Hand-over after the customer visit: folding frame for long-range camera drones

The customer sells to pilots who hike to their flying sites. They want a bare folding frame for a quadcopter with 10-inch (254 mm) propellers. The pilot adds motors, electronics and battery. Volume is 1,000 frames a year, at a middle price.

**Carrying.** Folded and bare, it must fit a rucksack pocket of 500 x 110 x 50 mm and weigh no more than 300 g. Pilots fold it outdoors with pocket hexagon keys, in damp and grit. Cold hands may push an arm, gripped at its motor mount, against its end of travel with 100 N. Pilots want to carry few different spares.

**Flying.** Each motor with its propeller weighs 0.13 kg, pulls up to 38 N and reacts with up to 0.6 N m. Neighbouring propeller circles must stay at least 15 mm apart. A 15 N battery is strapped on top and presses down with six times its weight in a hard climb. The motors must return to the same places every time the frame is opened.

**What it must take**
- Motors: M3 screws on 16 to 19 mm circles.
- Flight controller stack: 30.5 mm square, M3.
- Video transmitter: 30.5 mm square for M3, 25.5 and 20 mm squares for M2.
- Boards need 20 mm of headroom.
- Camera: 19 mm wide, four M2 screws on a 6 mm circle on each side, at the nose.
- Video antenna: 1/4-36 SMA bulkhead socket in a 6.5 mm hole, leaning back at the tail.
- Receiver antenna: T-shaped, its bar held in 5 mm holes across the tail.

**The maker.** A small shop that cuts flat sheet and turns small metal parts. It has no carbon- or glass-epoxy sheet, and there is no money for moulds.

## Design

**What the propellers and the pocket ask for**

Two 254 mm circles 20 mm apart put the motors 274 mm apart lengthwise. A square of 274 mm would be the natural choice, but then the propeller circle cuts the corner of a 214 mm long body by a millimetre or so, and the propellers may run at about the height of the deck. I widen the pattern to 298 mm. The circles then pass about 10 mm outside the deck's corners, and the diagonal is 405 mm.

Open, that frame measures about 310 x 341 mm, so the arms have to fold sideways to get inside 110 mm. Folding all four inward along the body would be shortest. But each arm reaches 174 mm past its pivot and the pivots are only 90 mm apart lengthwise, so front and rear arms would need separate levels. Another plate and another 7 mm layer add 9.5 mm, which takes the height from 43.5 to 53 mm, over the limit. So the front arms fold forward and the rear arms rearward, through 51.5 degrees, until they lie parallel to the body. That gives 438 x 93 mm.

The body is a sandwich: a lower plate, the arms, and a main plate that runs the full length. Eight posts carry a deck for the battery, and the boards sit between main plate and deck.

**Sheet and thickness**

Without carbon or glass-epoxy, the choice is phenolic laminate or aluminium. Full thrust on a 147.8 mm reach gives 38 x 147.8 = 5,600 N mm at the pivot. A 7 mm phenolic arm is 18.8 mm wide there, less a 6 mm hole, so the stress is 5,600 / (12.8 x 7² / 6) = 54 MPa, against 100 MPa or more for the laminate. Aluminium of equal mass would be only 3.6 mm thick. It would carry about 200 MPa against a yield of 276, and bend hardly less. Phenolic keeps the better margin, and it doesn't screen the antennas.

A 5 mm arm would see 105 MPa, which is too much. A 10 mm arm would add some 46 g to the four arms and break the mass limit. So 7 mm stays, with a shank tapering from 15 to 12 mm.

The price is softness. With 8 GPa and a mean width of 13.5 mm, the motor rises about 13 mm at full thrust: 38 x 147.8³ / (3 x 8,000 x 386). With the motor's mass on it, the arm swings at about 23 Hz. This stays open, and I come back to it in the check.

The three plates are 2.5 mm thick. If the 90 N battery load spreads over the 89 mm between the middle posts, the deck sees 90 x 89 / 8 = 1,000 N mm on 18.6 mm of net width, or 52 MPa. At 2 mm it would be 81 MPa.

All sheet pieces are milled on the router. At 1,000 frames a year that needs no tooling, and an outline costs only cutting time. It does ask for rounded inside corners, and for reliefs where a square tab has to seat. One arm outline serves all four corners, with two arms turned over, so a pilot carries one kind of spare arm.

**Making a folding arm hold still**

An ordinary screw as pivot would turn its thread in the laminate. I use a stainless sleeve with a smooth 5.96 mm journal in 6 mm reamed bores and a 13 mm cap on top. An M4 screw with a 12 mm washer closes it from below. The sleeve ends 0.6 mm inside the lower plate, so the screw squeezes the plates onto the arm instead of bottoming on the sleeve. At 0.6 N m the clamp is 0.6 / (0.2 x 0.004) = 750 N. With friction of 0.2 at a 6 mm radius on two faces, that holds 1.8 N m, three times a motor's reaction.

Friction alone would let a knock shift the motor. A spring detent would be quick, but it doesn't clamp the tail: 0.1 mm of slack there becomes 0.6 mm at the motor. I choose an M3 lock screw through lower plate and tail into a press nut, 23.9 mm from the pivot. Thrust loads the tail with 5,600 / 23.9 = 235 N. The screw's preload at 0.5 N m is about 830 N, so the joint stays closed.

Two solid stop blocks space the plates at the nose and tail ends of the sandwich. An opening arm meets its block half a degree past the lock position, so the holes always line up first. A folding arm ends with its shank against a fold stop, a 2.5 mm laminate bar under the nose or tail of the main plate, 57 mm from the pivot. A shoulder on the block would lie only about 5.7 mm from the pivot: 100 N at the motor mount would press on it with 100 x 148 / 5.7 = 2,600 N on some 24 mm², or 110 MPa, more than the 100 MPa I count on. So the block stays 0.5 mm clear of the folded hub. Folded, the arm stays put by pivot friction, and a spare hole lines up with one in the plates for a pin or tie.

**Boards, camera, antennas and wires**

The controller's 30.5 mm holes surround a window in the middle of the main plate. The lower plate has 6.2 mm holes below them for the screw heads. The transmitter's three squares lie toward the tail. Two upright plates 19.2 mm apart hold the camera, standing by tabs in main plate and deck. They are 0.1 mm shorter than the 25 mm posts, so the deck bears on the posts.

The posts are turned aluminium. The two antenna mounts are odd shapes with hardly any load, so they are printed in PA12 powder and pushed onto the tail posts. Motor leads run along the top of each arm, with a slack loop at the pivot.

Press nuts, screws and washers are bought. The lock screw has captive washers, since a locking patch would wear out with folding.

**Putting it together and mending it**

The four sleeves stand caps down in a nest. The main plate, with its nuts pressed in, goes over them upside down, then the open arms, the stop blocks and the lower plate. The lock screws line everything up before the centre screws and pivot screws are tightened. The fold stops are laid on the ends of the main plate while it is still upside down. Then all eight posts are screwed on, and the screws of the end posts hold the fold stops. Antenna mounts, camera plates and deck follow.

To change an arm, the pilot takes out its lock screw and pivot screw, lifts the sleeve and pulls the arm out sideways. The deck stays on.

**Check against the brief**

- Folded size: met, 438 x 93 x 43.5 mm over the screw heads, for a pocket of 500 x 110 x 50 mm.
- Mass: met on estimate, 270 g of the 300 allowed. That is about 204 g of sheet, 54 g of metal and prints, and an allowance; to be weighed.
- Propeller gap: met, 20 mm lengthwise and 44 mm across, where 15 mm is asked.
- Headroom: met for the 20 mm needed, 23 mm over the tips of the centre screws, which stand 1 mm out of their nuts, and 25 mm at the board patterns.
- Motor, board, camera and antenna fittings: met, with the board holes above, four M2 holes on a 6 mm circle in each camera plate, motor slots for 16 to 19 mm circles, a 6.5 mm socket hole leaning back 30 degrees and 5 mm eyes for the T antenna.
- Thrust: to be tested. The arm sees 54 MPa, about half the laminate's strength, before the notch effect of the pivot hole. How lower plate, main plate and deck share the bending amidships isn't settled by a one-line sum, so the whole frame needs a proof load.
- Battery load: to be tested. If the pack bears evenly, the deck sees 52 MPa against 100, before the notch effect of its windows. Deck and plates below come under the proof load; if the deck fails, its middle windows must shrink.
- Motor reaction: met, 1.8 N m from the pivot clamp against 0.6. Should the laminate creep there, the lock screw's grip adds 2 x 0.2 x 830 x 0.0239 = 7.9 N m.
- Return to position: to be tested. The lock screw has 0.1 mm of play a side in the tail's hole, so a motor can settle about 0.6 mm either way before the screw is tight, and the pivot's play adds some 0.3 mm; both diagonals are to be measured after repeated folding. Unless the customer can allow that much, the lock needs a close-fitting shoulder in the tail.
- 100 N on an arm at its motor mount: to be tested, both ways. Opening puts only some 670 N on the stop block. Folding puts 100 x 148 / 57 = 260 N on the end of the fold stop, which is 23 MPa on 11.5 mm². It also bends the nose of the main plate sideways with 260 x 42 = 10,900 N mm on a section of some 370 mm³, or 30 MPa, before the notch effect of the windows.
- Pocket keys: met, with a 2 mm key, but the lock screws come right out and can be lost. They need a retainer on the lower plate, which isn't in the model yet.
- Few spares: met for the arms, one kind for four corners; open for the screws, whose six kinds should be cut down.
- Damp and grit: to be tested. The laminate may swell in the pivot bores, and the blackened lock screws can rust: the screws need a zinc coat, and the bores more play if they bind.
- Volume: routing and turning suit it and the shop; the PA12 prints must be bought in. Price: not costed, which must be done before release.

The main weakness is the soft arm. A 23 Hz swing can upset a flight controller, so the frame must pass flight tests before it is sold for flying, and in a crash phenolic snaps where aluminium would bend. If it fails them, the arms must become thicker; each millimetre costs about 15 g. The nylon mounts give little in a knock. A receiver antenna bar longer than 53 mm has to come out before the rear arms fold.

design.py (build123d, millimetres) builds the pieces and their assembly, and ends with product, the parts list, where each made piece names the folder of its shop programs. Its other words: bodies: what moves as one, the first standing still; joins: how the copies of a body hold; joints: a tree, each at 0 in the pose drawn; after: joints that move first; holds_by: the pair that keeps a setting, or hand, or load; lifted: off the floor for this move; stops: copies that meet at the end of a range; order: each copy with the way it comes from, and how far; show: about six seconds of the product at work; comes_out: pulls right out; carries: the load of its use; yearly: how many are made in a year; spec: the ratings, loads, sizes and flows of such a product; tools: tool points with their payload.

FILE: design.py
"""+x is the nose, +y the left side."""
import math

from build123d import *


# Stock
LAMINATE = "phenolic laminate"
NYLON = "PA12"
PLATE_T = 2.5
ARM_T = 7  # the arms and stop blocks of a kit come from one sheet, so that they are equally thick
CORNER_R, WINDOW_R = 1.2, 1.5  # corners of the plates' outlines and of their windows
LEAD_IN = 0.3
M3, M3_PITCH, M3_CLEAR = 3, 0.5, 3.2
M4, M4_PITCH = 4, 0.7
M2_CLEAR = 2.1

# Fold joints, given for the front left arm
WHEELBASE = 405
PIVOT_X, PIVOT_Y = 45, 33.5
ARM_ANGLE = 51.5  # open arm to the body's axis; it folds by as much
OVERTRAVEL = 0.5  # degrees to the open stop, so that the lock holes always line up before it
LOCK_X, LOCK_Y = 31.8, 13.6
PARK_X, PARK_Y = 30.4, 30.6  # empty in flight; a hole in the folded tail lines up with it, for a pin or tie
CENTRE_SCREW_X = 24.4
PIVOT_D = 6  # H7 in arm and main plate
PIVOT_PLAY = 0.04
PIVOT_CLEAR = 6.2  # the main plate alone places the sleeves; the lower plate's holes take up the scatter of both patterns
COS, SIN = math.cos(math.radians(ARM_ANGLE)), math.sin(math.radians(ARM_ANGLE))
PIVOT_ALONG, PIVOT_ACROSS = PIVOT_X * COS + PIVOT_Y * SIN, PIVOT_X * SIN - PIVOT_Y * COS
REACH = math.sqrt((WHEELBASE / 2) ** 2 - PIVOT_ACROSS ** 2) - PIVOT_ALONG  # pivot to motor axis
MOTOR_X, MOTOR_Y = PIVOT_X + REACH * COS, PIVOT_Y + REACH * SIN
LOCK_IN_ARM = ((LOCK_X - PIVOT_X) * COS + (LOCK_Y - PIVOT_Y) * SIN, (LOCK_Y - PIVOT_Y) * COS - (LOCK_X - PIVOT_X) * SIN)
PARK_IN_ARM = (PARK_X - PIVOT_X, PARK_Y - PIVOT_Y)

# Arm: x from the pivot outward, widths from the centre line
ROOT_HALF, NECK_HALF, HUB_HALF = 7.5, 6, 10.3
ROOT_X, HUB_FRONT, HUB_BACK = 9.3, 5, -4
TAIL_START, TAIL_END, TAIL_CHAMFER, TAIL_TIP_Y = -8, -29, 3.5, 1.5
HEEL_R, HEEL_FRONT = 8.5, 8  # the side of the hub that faces the body
ARM_INSIDE_R, ARM_EDGE_R = 1.8, 0.8
# Motor pad: x from the motor axis
NECK_X, PAD_BACK, PAD_FRONT, PAD_POINT = -21, -9.5, 9, 32.5
PAD_HALF, TIP_R = 11.6, 5
WAIST_X, WAIST_DEPTH = 4, 1.5
MOTOR_CIRCLES = (16, 19)  # the 16 to 19 mm M3 pattern of 28xx and 31xx outrunners
MOTOR_SLOT_W, SHAFT_HOLE = 3.1, 6.5
OVAL_X, OVAL_L, OVAL_W = 14.7, 8.5, 5.6

# Posts
POST_L, POST_D, POST_WAIST_D = 25, 6, 5
KNURL_L = 5
POST_THREAD_L, POST_CORE_D = 8, 2.5
NOSE_POST, MID_POST, TAIL_POST = (102, 12), (44.5, 14.3), (-103, 10.4)

# Board and camera places
STACK_PITCH = 30.5  # 30.5 x 30.5 M3 flight-controller pattern
STACK_HEAD_HOLE = 6.2  # lets the stack screws' heads through the lower plate
HEX_WINDOW = 13.5
VTX_X = -76.3
VTX_PATTERNS = ((30.5, M3_CLEAR), (25.5, M2_CLEAR), (20, M2_CLEAR))  # the three standard transmitter squares
CAMERA_GAP = 19.2  # for a 19 mm micro camera
CAMERA_Y = (CAMERA_GAP + PLATE_T) / 2
CAMERA_X, CAMERA_CIRCLE = 91.3, 6
CAMERA_BACK, CAMERA_FRONT = 79.5, 98.7
CAMERA_NOTCH, CAMERA_NOTCH_L = 2.5, 10
TAB_L, TAB_PLAY, RELIEF_D, SHOULDER_RELIEF_D = 6, 0.25, 1.6, 1.8
CAMERA_H = POST_L - 0.1  # the deck bears on the posts, not on the camera plates
TAB_X = CAMERA_FRONT - TAB_L / 2

# Left halves of the plates, from nose to tail
LOBE = [(56.5, 32.7), (57, 39), (48.3, 46.7), (40, 44), (16.3, 22.5)]
LOBES = [*LOBE, *[(-x, y) for x, y in reversed(LOBE)]]
LOBE_ROOT = (51, 20)
MAIN_NOSE = [(103.3, 5.5), (107.8, 9.5), (106.2, 16.2), (59, 16.6), (51.5, 21.2)]
MAIN_TAIL = [(-LOBE_ROOT[0], LOBE_ROOT[1]), (-62.5, 19.8), (-66.3, 16.2), (-85, 16.2), (-88.3, 19), (-94.5, 19), (-98.5, 14.7), (-106.5, 14.7)]
MAIN_TAIL_NOTCH = [(-106.5, 7), (-103.5, 4)]
MAIN_WINDOWS = [
    [(80.3, 3.2), (92, 3.2), (87, 9), (75.3, 9)],
    [(53.3, 3.2), (70, 3.2), (63.7, 9.8), (55.8, 9.8)],
    [(-64.5, 3.2), (-51.5, 3.2), (-56.5, 12.6)],
    [(VTX_X, 3.8), (VTX_X + 5.8, 10.8), (VTX_X - 5.8, 10.8)],
    [(-98.3, 3.2), (-87, 3.2), (-91.5, 10), (-98.3, 7.3)],
]
DECK_OUTLINE = [
    (96.5, 6), (106.9, 9.7), (105.4, 15.7), (56, 15.9), (51.5, 19.4), (37.5, 19.4), (34.5, 16.6),
    (-34.5, 16.6), (-37.5, 19.4), (-51, 19.4), (-55, 15.8), (-80, 15.6), (-85, 18), (-105.5, 14), (-108.3, 6), (-99.5, 4.8),
]
DECK_NOTCH_X = -97.5
WINDOW_IN, WINDOW_OUT = 3.3, 10.6
DECK_WINDOWS = [
    [(77.3, 3.9), (89.7, 3.9), (84.4, 9.3), (72.3, 9.3)],
    [(46.8, WINDOW_IN), (66, WINDOW_IN), (58.3, WINDOW_OUT), (50, WINDOW_OUT)],
    [(21, WINDOW_IN), (29.5, WINDOW_IN), (35, WINDOW_OUT), (16, WINDOW_OUT)],
    [(-4.5, WINDOW_IN), (9, WINDOW_IN), (4.7, WINDOW_OUT), (-9, WINDOW_OUT)],
    [(-38, WINDOW_IN), (-17, WINDOW_IN), (-22.3, WINDOW_OUT), (-32.7, WINDOW_OUT)],
    [(-66.2, WINDOW_IN), (-56.7, WINDOW_IN), (-52, WINDOW_OUT), (-72.5, WINDOW_OUT)],
    [(-94.6, WINDOW_IN), (-76.5, WINDOW_IN), (-82.3, 10.3), (-94.6, 7.9)],
]

# Stop block between the centre plates
BLOCK_STEM_HALF, BLOCK_INSET = 3.5, 0.2
BLOCK_NOSE_R, BLOCK_TIP_R = 1, 0.4
BLOCK_RELIEF = 0.5  # the flank falls away toward the pivot, so that only the tail's end meets it
BLOCK_ROOM = 0.5  # to the folded hub, so that the fold stop takes the push, far from the pivot

# Fold stops under the ends of the main plate: x from the end posts, toward the middle and away from it
FOLD_STOP_IN, FOLD_STOP_OUT = 3, 4

# Pivot sleeve
CAP_D, CAP_TOP_D, CAP_T, CAP_RIM = 13, 9.6, 2.2, 0.8
SOCKET_AF, SOCKET_DEPTH, SOCKET_MOUTH = 4.05, 2, 5  # for a 4 mm hexagon key
SLEEVE_THREAD_L, SLEEVE_DRILL_L, DRILL_POINT = 8, 9.2, 140
# The sleeve ends inside the lower plate, so the pivot screw squeezes both lobes onto the arm. At 0.6 N m that is 750 N,
# which gives 1.8 N m of friction, or 12 N at the motor pad
CLAMP_ROOM = 0.6
SLEEVE_L = 2 * PLATE_T + ARM_T - CLAMP_ROOM

# Antenna mounts: x from the tail posts, z from their undersides
RING_D = 8.2
RING_BORE = 5.9  # the posts' knurls bite into it
HOLDER_T, FINGER_IN, FINGER_OUT = 3, 9, 13.6
FLARE_X, BRIDGE_X, BRIDGE_HALF = -11.5, 3.8, 4
EYE = [(-26.4, HOLDER_T), (-29.7, -4.8), (-27, -9.4), (-21.4, -9.4), (-17.1, 0)]
EYE_CENTRE, EYE_D = (-24.4, -4.2), 5  # for the bar of a T antenna; one over 53 long is taken out before the rear arms fold
MOUNT_H, MOUNT_SLOPE, MOUNT_WALL = 8, 30, 2
MOUNT_TIP_X, MOUNT_TIP_HALF, MOUNT_ROOT_X, MOUNT_ROOT_HALF = -13.6, 8.7, -3.2, 11.8
SMA_X, SMA_D = -8.9, 6.5  # 1/4-36 SMA bulkhead socket

# Bought fasteners
NUT_AF, NUT_T = 5.5, 1
NUT_SHANK_D, NUT_SHANK_L = 4.24, 2  # ends 0.5 short of the face on which the arm slides; its broaching knurl, 4.6 across, is left off
NUT_HOLE = 4.2  # its rim stays sharp, so that the whole head bears; the shank has the lead-in
THIN_HEAD_D, THIN_HEAD_T, THIN_HEAD_EDGE, THIN_HEAD_KEY, THIN_HEAD_SOCKET = 5.8, 0.8, 0.2, 2, 1.5
BUTTON_RIM = 0.3
BUTTON_HEADS = {M3: (5.7, 1.65, 2, 1.1), M4: (7.6, 2.2, 2.5, 1.4)}  # ISO 7380: diameter, height, key, depth of the socket
WASHER_D, FLAT_WASHER_T, CONE_WASHER_T = 7, 0.5, 0.6  # captive on the lock screw; the conical one is DIN 6908
WASHERS_T = FLAT_WASHER_T + CONE_WASHER_T
PIVOT_WASHER_D, PIVOT_WASHER_BORE, PIVOT_WASHER_T = 12, 4.3, 1  # ISO 7093 M4
CROWN = 0.67  # radius of a button head's flat top, in key sizes
PIVOT_SCREW_L, NUT_SCREW_L, LONG_SCREW_L, END_SCREW_L, SHORT_SCREW_L = 8, 14, 18, 10, 8

# Levels: the frame stands on the heads of its pivot screws
WASHER_Z = BUTTON_HEADS[M4][1]
LOWER_Z = WASHER_Z + PIVOT_WASHER_T
ARM_Z = LOWER_Z + PLATE_T
MAIN_Z = ARM_Z + ARM_T
FOLD_STOP_Z = MAIN_Z - PLATE_T
FLOOR_Z = MAIN_Z + PLATE_T
DECK_Z = FLOOR_Z + POST_L
TOP_Z = DECK_Z + PLATE_T

CORNERS = {"front left": (1, 1), "front right": (1, -1), "rear left": (-1, 1), "rear right": (-1, -1)}
UP = (Align.CENTER, Align.CENTER, Align.MIN)
DOWN = (Align.CENTER, Align.CENTER, Align.MAX)


def pair(x, y):
    return [(x, y), (x, -y)]


def four(x, y):
    return [(sx * x, sy * y) for sx, sy in CORNERS.values()]


def both_halves(left, *on_axis):
    return [*left, *on_axis, *[(x, -y) for x, y in reversed(left)]]


END_POSTS = [*pair(*NOSE_POST), *pair(*TAIL_POST)]
MID_POSTS = four(*MID_POST)
PIVOTS = four(PIVOT_X, PIVOT_Y)
LOCKS = four(LOCK_X, LOCK_Y)
PARKS = four(PARK_X, PARK_Y)
CENTRE_SCREWS = [(CENTRE_SCREW_X, 0), (-CENTRE_SCREW_X, 0)]
STACK = four(STACK_PITCH / 2, STACK_PITCH / 2)


def rounded(points, radius=CORNER_R):
    """A polygon with routed corners."""
    with BuildSketch() as shape:
        Polygon(*points, align=None)
        fillet(shape.vertices(), radius)
    return shape.sketch


def windows(left_row):
    """A row of windows and its mirror image."""
    row = [rounded(points, WINDOW_R) for points in left_row]
    with BuildSketch() as both:
        add(row)
        mirror(about=Plane.XZ)
    return both.sketch


def hex_window():
    with BuildSketch() as window:
        RegularPolygon(HEX_WINDOW / 2, 6, major_radius=False)
        fillet(window.vertices(), WINDOW_R)
    return window.sketch


def tab_slots():
    """Slots for the camera plates' tabs, with a relief at each corner."""
    length, width = TAB_L + TAB_PLAY, PLATE_T + TAB_PLAY
    with BuildSketch() as slots:
        with Locations(*pair(TAB_X, CAMERA_Y)):
            Rectangle(length, width)
            with GridLocations(length - RELIEF_D, width, 2, 2):
                Circle(RELIEF_D / 2)
    return slots.sketch


def rims(part, *diameters):
    """The edges of the holes of these diameters."""
    circles = part.edges().filter_by(GeomType.CIRCLE)
    return circles.filter_by(lambda e: e.is_closed and any(abs(2 * e.radius - d) < 1e-6 for d in diameters))


def near(vertices, points):
    return [vertices.sort_by_distance((x, y, 0))[0] for x, y in points]


def make_arm():
    """Solid, with the outer plies along the shank. One outline serves all four corners: two arms lie turned over."""
    root, neck, shoulder = (ROOT_X, ROOT_HALF), (REACH + NECK_X, NECK_HALF), (REACH + PAD_BACK, PAD_HALF)
    waist = [(REACH + side * WAIST_X, PAD_HALF - WAIST_DEPTH) for side in (-1, 1)]
    horns = [(REACH + x, PAD_HALF) for x in (-WAIST_X - WAIST_DEPTH, WAIST_X + WAIST_DEPTH, PAD_FRONT)]
    point, hub = (REACH + PAD_POINT, 0), (HUB_FRONT, HUB_HALF)
    heel, toe = (-math.sqrt(HEEL_R ** 2 - ROOT_HALF ** 2), -ROOT_HALF), (HEEL_FRONT, -HEEL_R)
    hub_back, tail_start = (HUB_BACK, HUB_HALF), (TAIL_START, ROOT_HALF)
    tail = [(TAIL_END, TAIL_TIP_Y), (TAIL_END, TAIL_CHAMFER - ROOT_HALF), (TAIL_END + TAIL_CHAMFER, -ROOT_HALF)]
    with BuildPart() as arm:
        with BuildSketch() as outline:
            with BuildLine():
                Line(root, neck)
                TangentArc(neck, shoulder, tangent=Vector(neck) - Vector(root))
                Polyline(shoulder, horns[0], *waist, *horns[1:], point)
                mirror(about=Plane.XZ)
                Polyline(root, hub, hub_back, tail_start, *tail, heel)
                # the round heel and the flat after it pass clear of the stop block
                RadiusArc(heel, (0, -HEEL_R), -HEEL_R)
                Polyline((0, -HEEL_R), toe, (ROOT_X, -ROOT_HALF))
            make_face()
            fillet(near(outline.vertices(), [point]), TIP_R)
            fillet(near(outline.vertices(), [*both_halves([root, *waist]), tail_start, heel, *tail]), ARM_INSIDE_R)
            fillet(near(outline.vertices(), [*both_halves([shoulder, *horns]), hub, hub_back, toe]), ARM_EDGE_R)
        extrude(amount=ARM_T)
        with BuildSketch():
            with Locations((REACH, 0)):
                Circle(SHAFT_HOLE / 2)
                with PolarLocations(sum(MOTOR_CIRCLES) / 4, 4, start_angle=45):
                    SlotCenterToCenter((MOTOR_CIRCLES[1] - MOTOR_CIRCLES[0]) / 2, MOTOR_SLOT_W)
            with Locations((REACH + OVAL_X, 0)):
                Ellipse(OVAL_L / 2, OVAL_W / 2)
        extrude(amount=ARM_T, mode=Mode.SUBTRACT)
        Hole(PIVOT_D / 2)
        with Locations(LOCK_IN_ARM, PARK_IN_ARM):
            Hole(M3_CLEAR / 2)
        chamfer(rims(arm, PIVOT_D, M3_CLEAR), LEAD_IN)
    return arm.part


def make_main_plate():
    outline = rounded(both_halves([*MAIN_NOSE, *LOBES, *MAIN_TAIL, *MAIN_TAIL_NOTCH]))
    openings = [windows(MAIN_WINDOWS), hex_window(), tab_slots()]
    with BuildPart() as plate:
        extrude(outline, PLATE_T, dir=(0, 0, 1))
        for opening in openings:
            extrude(opening, PLATE_T, dir=(0, 0, 1), mode=Mode.SUBTRACT)
        with Locations(*PIVOTS):
            Hole(PIVOT_D / 2)
        chamfer(rims(plate, PIVOT_D).group_by(Axis.Z)[-1], LEAD_IN)
        with Locations(*LOCKS, *CENTRE_SCREWS):
            Hole(NUT_HOLE / 2)
        with Locations(*END_POSTS, *MID_POSTS, *STACK, *PARKS):
            Hole(M3_CLEAR / 2)
        for pitch, hole in VTX_PATTERNS:
            with Locations((VTX_X, 0)), GridLocations(pitch, pitch, 2, 2):
                Hole(hole / 2)
    return plate.part


def make_lower_plate():
    """It repeats the main plate's lobes, and ends straight between them."""
    outline, window = rounded(both_halves([LOBE_ROOT, *LOBES, MAIN_TAIL[0]])), hex_window()
    with BuildPart() as plate:
        extrude(outline, PLATE_T, dir=(0, 0, 1))
        extrude(window, PLATE_T, mode=Mode.SUBTRACT)
        with Locations(*PIVOTS):
            Hole(PIVOT_CLEAR / 2)
        chamfer(rims(plate, PIVOT_CLEAR).group_by(Axis.Z)[-1], LEAD_IN)
        with Locations(*LOCKS, *CENTRE_SCREWS, *MID_POSTS, *PARKS):
            Hole(M3_CLEAR / 2)
        with Locations(*STACK):
            Hole(STACK_HEAD_HOLE / 2)
    return plate.part


def make_deck():
    outline = rounded(both_halves(DECK_OUTLINE, (DECK_NOTCH_X, 0)))
    openings = [windows(DECK_WINDOWS), tab_slots()]
    with BuildPart() as deck:
        extrude(outline, PLATE_T, dir=(0, 0, 1))
        for opening in openings:
            extrude(opening, PLATE_T, dir=(0, 0, 1), mode=Mode.SUBTRACT)
        with Locations(*END_POSTS, *MID_POSTS):
            Hole(M3_CLEAR / 2)
    return deck.part


def make_camera_plate():
    """Drawn flat about the middle of its screw holes; y is upward in the frame."""
    back, front, half = CAMERA_BACK - CAMERA_X, CAMERA_FRONT - CAMERA_X, CAMERA_H / 2
    tab_back, tab_top = front - TAB_L, half + PLATE_T
    notch = [(back, CAMERA_NOTCH_L / 2 + CAMERA_NOTCH), (back + CAMERA_NOTCH, CAMERA_NOTCH_L / 2)]
    tab_corners = [(front, tab_top), (tab_back, tab_top)]
    with BuildPart() as plate:
        with BuildSketch() as outline:
            Polygon(*both_halves([*tab_corners, (tab_back, half), (back, half), *notch]), align=None)
            fillet(near(outline.vertices(), both_halves(notch)), CORNER_R)
            chamfer(near(outline.vertices(), both_halves(tab_corners)), LEAD_IN)
            with Locations(*pair(tab_back - SHOULDER_RELIEF_D / 2, half)):  # lets the shoulder seat
                Circle(SHOULDER_RELIEF_D / 2, mode=Mode.SUBTRACT)
        extrude(amount=PLATE_T)
        with PolarLocations(CAMERA_CIRCLE / 2, 4):
            Hole(M2_CLEAR / 2)
    return plate.part


def flank(y, back=0):
    """The point at y on the edge of the tail, or so far back from it, with the arm at its open stop."""
    angle = math.radians(ARM_ANGLE + OVERTRAVEL)
    return (PIVOT_X + (ROOT_HALF + back + (y - PIVOT_Y) * math.cos(angle)) / math.sin(angle), y)


def inside_lobe(y):
    """The point at y just inside the lobe's front edge."""
    (x0, y0), (x1, y1) = LOBE_ROOT, LOBE[0]
    return (x0 + (x1 - x0) * (y - y0) / (y1 - y0) - BLOCK_INSET, y)


def make_stop_block():
    """Spaces the centre plates. The open tails meet its flanks; the folded hubs stay clear of its shoulders."""
    shoulder = PIVOT_Y - HEEL_R - BLOCK_ROOM
    root, tip = inside_lobe(LOBE_ROOT[1]), inside_lobe(shoulder)
    nose, stop, throat = flank(shoulder, BLOCK_RELIEF), flank(MID_POST[1]), flank(BLOCK_STEM_HALF)
    with BuildPart() as block:
        with BuildSketch() as outline:
            Polygon(*both_halves([root, tip, nose, stop, throat, (CENTRE_SCREW_X, BLOCK_STEM_HALF)]), align=None)
            with Locations(CENTRE_SCREWS[0]):
                Circle(BLOCK_STEM_HALF)
            fillet(near(outline.vertices(), both_halves([root, throat])), ARM_INSIDE_R)
            fillet(near(outline.vertices(), both_halves([nose, stop])), BLOCK_NOSE_R)
            fillet(near(outline.vertices(), pair(*tip)), BLOCK_TIP_R)
        extrude(amount=ARM_T)
        with Locations(CENTRE_SCREWS[0], *pair(*MID_POST)):
            Hole(M3_CLEAR / 2)
        chamfer(rims(block, M3_CLEAR), LEAD_IN)
    return block.part


def shank_side(x):
    """The point at x on the side of the folded shank that faces the body."""
    taper = (ROOT_HALF - NECK_HALF) / (REACH + NECK_X - ROOT_X)
    return (x, PIVOT_Y - ROOT_HALF + taper * (x - PIVOT_X - ROOT_X))


def make_fold_stop(x, y):
    """A bar held by the screws of the end posts at (x, y) and (x, -y). The folded shanks meet its ends."""
    outline = rounded(both_halves([shank_side(x - FOLD_STOP_IN), shank_side(x + FOLD_STOP_OUT)]))
    with BuildPart() as stop:
        extrude(outline, PLATE_T, dir=(0, 0, 1))
        with Locations(*pair(x, y)):
            Hole(M3_CLEAR / 2)
    return stop.part


def make_post():
    """Waisted standoff, knurled at both ends, drilled through and tapped M3 from each end."""
    r, waist, step = POST_D / 2, POST_WAIST_D / 2, (POST_D - POST_WAIST_D) / 2
    foot = [(POST_CORE_D / 2, POST_THREAD_L), (M3 / 2, POST_THREAD_L), (M3 / 2, 0),
            (r - LEAD_IN, 0), (r, LEAD_IN), (r, KNURL_L - step), (waist, KNURL_L)]
    with BuildPart() as post:
        with BuildSketch(Plane.XZ):
            Polygon(*foot, *[(x, POST_L - z) for x, z in reversed(foot)], align=None)
        revolve(axis=Axis.Z)
    return post.part


def drill_point(d):
    return d / 2 / math.tan(math.radians(DRILL_POINT / 2))


def make_pivot_sleeve():
    """The cap bears on z = 0; the arm turns on the smooth journal, which is tapped M4 from its end."""
    r, core = (PIVOT_D - PIVOT_PLAY) / 2, M4 - M4_PITCH
    thread_end, hole_end, floor = SLEEVE_THREAD_L - SLEEVE_L, SLEEVE_DRILL_L - SLEEVE_L, CAP_T - SOCKET_DEPTH
    hole = [(0, hole_end + drill_point(core)), (core / 2, hole_end), (core / 2, thread_end), (M4 / 2, thread_end), (M4 / 2, -SLEEVE_L)]
    journal = [(r - LEAD_IN, -SLEEVE_L), (r, LEAD_IN - SLEEVE_L), (r, 0)]
    cap = [(CAP_D / 2, 0), (CAP_D / 2, CAP_RIM), (CAP_TOP_D / 2, CAP_T), (SOCKET_MOUTH / 2, CAP_T)]
    with BuildPart() as sleeve:
        with BuildSketch(Plane.XZ):
            Polygon(*hole, *journal, *cap, (0, CAP_T - SOCKET_MOUTH / 2), align=None)
        revolve(axis=Axis.Z)
        with BuildSketch(Plane.XY.offset(CAP_T)):
            RegularPolygon(SOCKET_AF / 2, 6, major_radius=False)
        extrude(amount=-SOCKET_DEPTH, mode=Mode.SUBTRACT)
        with Locations((0, 0, floor)):
            Cone(0, SOCKET_AF / 2, drill_point(SOCKET_AF), align=DOWN, mode=Mode.SUBTRACT)
    return sleeve.part


def make_antenna_holder():
    """Grips the feet of the tail posts; two fingers carry the receiver's T antenna in hanging eyes."""
    y, tip, bottom = TAIL_POST[1], EYE[1][0] - 1, EYE[2][1]
    with BuildPart() as holder:
        with BuildSketch(Plane.XY.offset(HOLDER_T)):
            Polygon(*both_halves([(BRIDGE_X, y), (0, FINGER_OUT), (tip, FINGER_OUT), (tip, FINGER_IN),
                                  (FLARE_X, FINGER_IN), (0, BRIDGE_HALF)]), align=None)
        extrude(amount=bottom - HOLDER_T)
        with BuildSketch(Plane.XZ):
            Polygon(*EYE, (RING_D, 0), (RING_D, HOLDER_T), align=None)
            with Locations(EYE_CENTRE):
                Circle(EYE_D / 2, mode=Mode.SUBTRACT)
        extrude(amount=2 * FINGER_OUT, both=True, mode=Mode.INTERSECT)
        with Locations(*pair(0, y)):
            Cylinder(RING_D / 2, HOLDER_T, align=UP)
            Hole(RING_BORE / 2)
        chamfer(rims(holder, RING_BORE).group_by(Axis.Z)[-1], LEAD_IN)
    return holder.part


def sma_seat():
    slope = math.tan(math.radians(MOUNT_SLOPE))
    return Plane((SMA_X, 0, MOUNT_H + (SMA_X - MOUNT_ROOT_X) * slope), x_dir=(1, 0, slope), z_dir=(-slope, 0, 1))


def sma_room():
    """Room for the socket's flange under the seat, between two cheeks and open toward the nose."""
    cheek = [(MOUNT_ROOT_X, MOUNT_ROOT_HALF - MOUNT_WALL), (MOUNT_TIP_X, MOUNT_TIP_HALF - MOUNT_WALL)]
    with BuildPart() as room:
        with BuildSketch():
            Polygon(*both_halves([(0, cheek[0][1]), *cheek]), align=None)
        extrude(amount=MOUNT_H)
        split(bisect_by=sma_seat().offset(-MOUNT_WALL), keep=Keep.BOTTOM)
    return room.part


def make_sma_mount():
    """Grips the tops of the tail posts; its sloping seat takes the video antenna's socket."""
    seat, room = sma_seat(), sma_room()
    with BuildPart() as mount:
        with BuildSketch():
            Polygon(*both_halves([(MOUNT_ROOT_X, MOUNT_ROOT_HALF), (MOUNT_TIP_X, MOUNT_TIP_HALF)]), align=None)
        extrude(amount=MOUNT_H)
        add(room, mode=Mode.SUBTRACT)
        with Locations(*pair(0, TAIL_POST[1])):
            Cylinder(RING_D / 2, MOUNT_H, align=UP)
            Hole(RING_BORE / 2)
        split(bisect_by=seat, keep=Keep.BOTTOM)
        with BuildSketch(seat):
            Circle(SMA_D / 2)
        extrude(amount=-MOUNT_WALL, mode=Mode.SUBTRACT)
        chamfer(rims(mount, RING_BORE).group_by(Axis.Z)[0], LEAD_IN)
    return mount.part


def make_press_nut():
    with BuildPart() as nut:
        with BuildSketch():
            RegularPolygon(NUT_AF / 2, 6, major_radius=False)
        extrude(amount=NUT_T)
        Cylinder(NUT_SHANK_D / 2, NUT_SHANK_L, align=DOWN)
        chamfer(nut.edges().group_by(Axis.Z)[0], LEAD_IN)
        Hole(M3 / 2)
    return nut.part


def socket_screw(d, length, key, socket_depth, head, dome_to=None):
    """A screw that bears on z = 0. head: its profile (r, z) upward from there; dome_to: where a round crown ends."""
    top = (dome_to or head[-1])[1]
    with BuildPart() as screw:
        with BuildSketch(Plane.XZ):
            with BuildLine():
                Polyline(dome_to or head[-1], (0, top), (0, -length), (d / 2 - LEAD_IN, -length), (d / 2, LEAD_IN - length), (d / 2, 0), *head)
                if dome_to:
                    RadiusArc(head[-1], dome_to, -d)
            make_face()
        revolve(axis=Axis.Z)
        with BuildSketch(Plane.XY.offset(top)):
            RegularPolygon(key / 2, 6, major_radius=False)
        extrude(amount=-socket_depth, mode=Mode.SUBTRACT)
    return screw.part


def make_button_screw(d, length):
    across, high, key, socket_depth = BUTTON_HEADS[d]
    return socket_screw(d, length, key, socket_depth, [(across / 2, 0), (across / 2, BUTTON_RIM)], (CROWN * key, high))


def make_lock_screw():
    """A button head over a captive conical washer and flat washer, which count in its length; the flat one bears on z = 0."""
    across, high, key, socket_depth = BUTTON_HEADS[M3]
    head = [(WASHER_D / 2, 0), (WASHER_D / 2, WASHERS_T), (across / 2, WASHERS_T), (across / 2, WASHERS_T + BUTTON_RIM)]
    return socket_screw(M3, NUT_SCREW_L - WASHERS_T, key, socket_depth, head, (CROWN * key, WASHERS_T + high))


def make_pivot_washer():
    with BuildPart() as washer:
        Cylinder(PIVOT_WASHER_D / 2, PIVOT_WASHER_T, align=UP)
        Hole(PIVOT_WASHER_BORE / 2)
    return washer.part


def make_deck_screw():
    r = THIN_HEAD_D / 2
    head = [(r, 0), (r, THIN_HEAD_T - THIN_HEAD_EDGE), (r - THIN_HEAD_EDGE, THIN_HEAD_T)]
    return socket_screw(M3, SHORT_SCREW_L, THIN_HEAD_KEY, THIN_HEAD_SOCKET, head)


def arm_place(sx, sy):
    """The front right and rear left arms are turned over about their centre lines."""
    pivot = Location((sx * PIVOT_X, sy * PIVOT_Y, ARM_Z), (0, 0, math.degrees(math.atan2(sy * SIN, sx * COS))))
    return pivot if sx == sy else pivot * from_below(0, 0, ARM_T)


def from_below(x, y, z):
    return Location((x, y, z), (180, 0, 0))


if __name__ == "__main__":
    arm, block, camera_plate, post, sleeve = make_arm(), make_stop_block(), make_camera_plate(), make_post(), make_pivot_sleeve()
    nut, washer, lock_screw, deck_screw = make_press_nut(), make_pivot_washer(), make_lock_screw(), make_deck_screw()
    pivot_screw, centre_screw = make_button_screw(M4, PIVOT_SCREW_L), make_button_screw(M3, NUT_SCREW_L)
    long_screw, short_screw = make_button_screw(M3, LONG_SCREW_L), make_button_screw(M3, END_SCREW_L)
    assembly = Compound(children=[
        Location((0, 0, MAIN_Z)) * make_main_plate(),  # Main plate-1
        Location((0, 0, LOWER_Z)) * make_lower_plate(),  # Lower plate-1
        Location((0, 0, DECK_Z)) * make_deck(),  # Deck-1
        *[arm_place(sx, sy) * arm for sx, sy in CORNERS.values()],  # Arm
        *[Location((0, 0, ARM_Z), (0, 0, turn)) * block for turn in (0, 180)],  # Stop block
        Location((0, 0, FOLD_STOP_Z)) * make_fold_stop(*NOSE_POST),  # Nose fold stop-1
        Location((0, 0, FOLD_STOP_Z), (0, 0, 180)) * make_fold_stop(-TAIL_POST[0], TAIL_POST[1]),  # Tail fold stop-1
        *[Location((x, y + PLATE_T / 2, FLOOR_Z + CAMERA_H / 2), (90, 0, 0)) * camera_plate for x, y in pair(CAMERA_X, CAMERA_Y)],  # Camera plate
        *[Location((x, y, FLOOR_Z)) * post for x, y in MID_POSTS + END_POSTS],  # Post
        *[Location((x, y, FLOOR_Z)) * sleeve for x, y in PIVOTS],  # Pivot sleeve
        Location((TAIL_POST[0], 0, FLOOR_Z)) * make_antenna_holder(),  # Antenna holder-1
        Location((TAIL_POST[0], 0, DECK_Z - MOUNT_H)) * make_sma_mount(),  # SMA mount-1
        *[Location((x, y, FLOOR_Z)) * nut for x, y in LOCKS],  # Press nut
        *[Location((x, y, FLOOR_Z), (0, 0, 30)) * nut for x, y in CENTRE_SCREWS],  # Press nut
        *[Location((x, y, WASHER_Z)) * washer for x, y in PIVOTS],  # Pivot washer
        *[from_below(x, y, WASHER_Z) * pivot_screw for x, y in PIVOTS],  # Pivot screw
        *[from_below(x, y, LOWER_Z) * lock_screw for x, y in LOCKS],  # Lock screw
        *[from_below(x, y, LOWER_Z) * centre_screw for x, y in CENTRE_SCREWS],  # Centre screw
        *[from_below(x, y, LOWER_Z) * long_screw for x, y in MID_POSTS],  # Long post screw
        *[from_below(x, y, FOLD_STOP_Z) * short_screw for x, y in END_POSTS],  # Short post screw
        *[Location((x, y, TOP_Z)) * deck_screw for x, y in MID_POSTS + END_POSTS],  # Deck screw
    ])


def copies(name, count):
    return [f"{name}-{n}" for n in range(1, count + 1)]


def thread(male, d, pitch, z0, z1):
    return {"male": male, "d": d, "pitch": pitch, "from": [0, 0, z0], "to": [0, 0, z1]}


def laminate(folder):
    return {"folder": folder, "material": LAMINATE, "finish": "#303033 plastic"}


def posts_in_turn(screws):
    """One gripper holds a post while the other drives its screw."""
    return [step for n, screw in enumerate(screws, 1)
            for step in ({"put": [f"Post-{n}"], "from": ABOVE, "travel": 15}, {"put": [screw], "from": BELOW, "travel": 25})]


def block_at(sx):
    return "Stop block-1" if sx > 0 else "Stop block-2"


def fold_stop_at(sx):
    return "Nose fold stop-1" if sx > 0 else "Tail fold stop-1"


def all_four(joint, value):
    return {f"{corner} {joint}": value for corner in CORNERS}


# Degrees until a lock screw's tip is clear of the tail; its thread lets go after 3 mm, and it is then pulled right out
UNLOCKED = round(360 * (NUT_SCREW_L - WASHERS_T - PLATE_T + M3_PITCH) / M3_PITCH)
MOTOR_KG, FULL_THRUST = 0.13, 38  # the buyer's 3115 motor with its propeller
BATTERY_N, CLIMB_G = 15, 6  # a six-cell pack, and how many times it weighs at full thrust
ARMS = [(n, f"Arm-{n}", corner, sx, sy) for n, (corner, (sx, sy)) in enumerate(CORNERS.items(), 1)]
TAIL_POSTS = ["Post-7", "Post-8"]
ABOVE, BELOW = [0, 0, 1], [0, 0, -1]

# The kit is the bare frame: motors, boards, battery and wiring are the buyer's, so it has no drives and no cables.
product = {
    "name": "Folding 10-inch quadcopter frame",
    "yearly": 1000,
    "pieces": {
        "Arm": laminate("arm"),
        "Main plate": laminate("main_plate"),
        "Lower plate": laminate("lower_plate"),
        "Deck": laminate("deck"),
        "Camera plate": laminate("camera_plate"),
        "Stop block": laminate("stop_block"),
        "Nose fold stop": laminate("nose_fold_stop"),
        "Tail fold stop": laminate("tail_fold_stop"),
        "Post": {"folder": "post", "material": "aluminium 6061-T6", "finish": "black anodised",
                 "threads": [thread(False, M3, M3_PITCH, 0, POST_THREAD_L), thread(False, M3, M3_PITCH, POST_L, POST_L - POST_THREAD_L)]},
        "Pivot sleeve": {"folder": "pivot_sleeve", "material": "stainless steel 303", "finish": "stainless steel",
                         "threads": [thread(False, M4, M4_PITCH, -SLEEVE_L, SLEEVE_THREAD_L - SLEEVE_L)]},
        "Antenna holder": {"folder": "antenna_holder", "material": NYLON, "finish": "#2a2a2c plastic"},
        "SMA mount": {"folder": "sma_mount", "material": NYLON, "finish": "#2a2a2c plastic"},
        "Press nut": {"bought": f"hexagon-head press nut M3, {NUT_AF} across flats, broaching knurl for a {NUT_HOLE} hole, shank {NUT_SHANK_L} long", "material": "stainless steel 304",
                      "finish": "stainless steel", "threads": [thread(False, M3, M3_PITCH, -NUT_SHANK_L, NUT_T)]},
        "Pivot washer": {"bought": f"large washer ISO7093 M4, {PIVOT_WASHER_D} x {PIVOT_WASHER_T}, A2", "material": "stainless steel 304", "finish": "stainless steel"},
        # Set to 0.6 N m with medium threadlocker, while the cap is held by its socket
        "Pivot screw": {"bought": f"ISO7380 M4x{PIVOT_SCREW_L}", "finish": "stainless steel"},
        # Tightened to 0.5 N m, or 830 N, which the nut's seat bears with 70 MPa; it comes out at every fold, so its washer secures it, not a patch
        "Lock screw": {"bought": f"button head screw M3 x {NUT_SCREW_L} with captive conical spring washer and flat washer, 10.9", "material": "alloy steel 42CrMo4",
                       "finish": "blackened steel", "threads": [thread(True, M3, M3_PITCH, 0, WASHERS_T - NUT_SCREW_L)]},
        "Deck screw": {"bought": f"thin-head socket screw M3 x {SHORT_SCREW_L} with locking patch, A2", "material": "stainless steel 304",
                       "finish": "stainless steel", "threads": [thread(True, M3, M3_PITCH, 0, -SHORT_SCREW_L)]},
        # The centre screws and those under the posts are set to 0.5 N m with medium threadlocker
        "Centre screw": {"bought": f"ISO7380 M3x{NUT_SCREW_L}", "finish": "stainless steel"},
        "Long post screw": {"bought": f"ISO7380 M3x{LONG_SCREW_L}", "finish": "stainless steel"},
        "Short post screw": {"bought": f"ISO7380 M3x{END_SCREW_L}", "finish": "stainless steel"},
    },
    "bodies": {
        "frame": ["Main plate-1"],
        **{f"{corner} arm": [arm] for _, arm, corner, _, _ in ARMS},
        **{f"{corner} lock screw": [f"Lock screw-{n}"] for n, _, corner, _, _ in ARMS},
    },
    "joins": [
        *[[nut, "Main plate-1", "press"] for nut in copies("Press nut", 6)],
        *[[mount, post, "press"] for mount in ("Antenna holder-1", "SMA mount-1") for post in TAIL_POSTS],
    ],
    # The lock screw pins an arm open. Without it the pivot screw's clamp holds the arm, folded or open, against three times a motor's peak torque.
    # The lock screws are reached from below, so the frame is folded in the hand.
    "joints": [
        *[{"name": f"{corner} fold", "type": "hinge", "on": "frame", "moves": f"{corner} arm", "at": [sx * PIVOT_X, sy * PIVOT_Y, ARM_Z + ARM_T / 2],
           "axis": [0, 0, -sx * sy], "range": [-OVERTRAVEL, ARM_ANGLE], "after": {f"{corner} lock": UNLOCKED}, "holds_by": ["Main plate-1", arm], "lifted": True}
          for _, arm, corner, sx, sy in ARMS],
        *[{"name": f"{corner} lock", "type": "screw", "on": "frame", "moves": f"{corner} lock screw", "at": [sx * LOCK_X, sy * LOCK_Y, FLOOR_Z],
           "axis": BELOW, "pitch": M3_PITCH, "range": [0, UNLOCKED], "comes_out": True, "lifted": True}
          for _, _, corner, sx, sy in ARMS],
    ],
    "stops": [
        *[{"joint": f"{corner} fold", "at": angle, "between": [arm, stop]}
          for _, arm, corner, sx, _ in ARMS for angle, stop in ((-OVERTRAVEL, block_at(sx)), (ARM_ANGLE, fold_stop_at(sx)))],
        *[{"joint": f"{corner} lock", "at": 0, "between": [f"Lock screw-{n}", "Lower plate-1"]} for n, _, corner, _, _ in ARMS],
    ],
    "tools": [{"on": arm, "at": [sx * MOTOR_X, sy * MOTOR_Y, MAIN_Z], "payload_kg": MOTOR_KG} for _, arm, _, sx, sy in ARMS],
    # Until the posts' screws are in, the frame lies on its back in a nest whose four hexagon pins hold the caps, high enough for the posts.
    # The open arms' tails place the stop blocks, and the lock screws line the plates up before the others are tightened.
    "order": [
        {"put": copies("Pivot sleeve", 4)},
        {"group": "floor", "steps": [
            {"put": ["Main plate-1"]},
            {"put": copies("Press nut", 6), "from": ABOVE, "travel": 10},
        ]},
        {"put": ["@floor"], "from": BELOW, "travel": 20},
        {"put": copies("Arm", 4), "from": BELOW, "travel": 20},
        {"put": copies("Stop block", 2), "from": BELOW, "travel": 20},
        {"put": ["Lower plate-1"], "from": BELOW, "travel": 20},
        {"put": copies("Lock screw", 4), "from": BELOW, "travel": 20},
        {"put": copies("Centre screw", 2), "from": BELOW, "travel": 20},
        {"put": copies("Pivot washer", 4), "from": BELOW, "travel": 10},
        {"put": copies("Pivot screw", 4), "from": BELOW, "travel": 20},
        {"put": ["Nose fold stop-1", "Tail fold stop-1"], "from": BELOW, "travel": 20},
        *posts_in_turn([*copies("Long post screw", 4), *copies("Short post screw", 4)]),
        {"put": ["Antenna holder-1"], "from": ABOVE, "travel": 40},
        {"put": ["SMA mount-1"], "from": ABOVE, "travel": 15},
        {"put": copies("Camera plate", 2), "from": ABOVE, "travel": 35},
        {"put": ["Deck-1"], "from": ABOVE, "travel": 15},
        {"put": copies("Deck screw", 8), "from": ABOVE, "travel": 15},
    ],
    "show": [
        {"move": all_four("lock", UNLOCKED), "seconds": 0.7},
        {"move": {"front left fold": ARM_ANGLE, "front right fold": ARM_ANGLE}, "seconds": 1.3},
        {"move": {"rear left fold": ARM_ANGLE, "rear right fold": ARM_ANGLE}, "seconds": 1.3},
        {"move": all_four("fold", ARM_ANGLE), "seconds": 0.5},
        {"move": all_four("fold", 0), "seconds": 1.7},
        {"move": all_four("lock", 0), "seconds": 0.7},
    ],
    "carries": [{"on": ["Deck-1"], "newtons": BATTERY_N}],
    "spec": {
        "grams": 270,
        "loads": [
            *[{"on": arm, "newtons": FULL_THRUST, "way": ABOVE, "at": [sx * MOTOR_X, sy * MOTOR_Y, MAIN_Z]} for _, arm, _, sx, sy in ARMS],
            {"on": "Deck-1", "newtons": CLIMB_G * BATTERY_N, "way": BELOW},
        ],
        "mates": [["Main plate-1", f"holes {pitch}"] for pitch, _ in VTX_PATTERNS],
    },
}
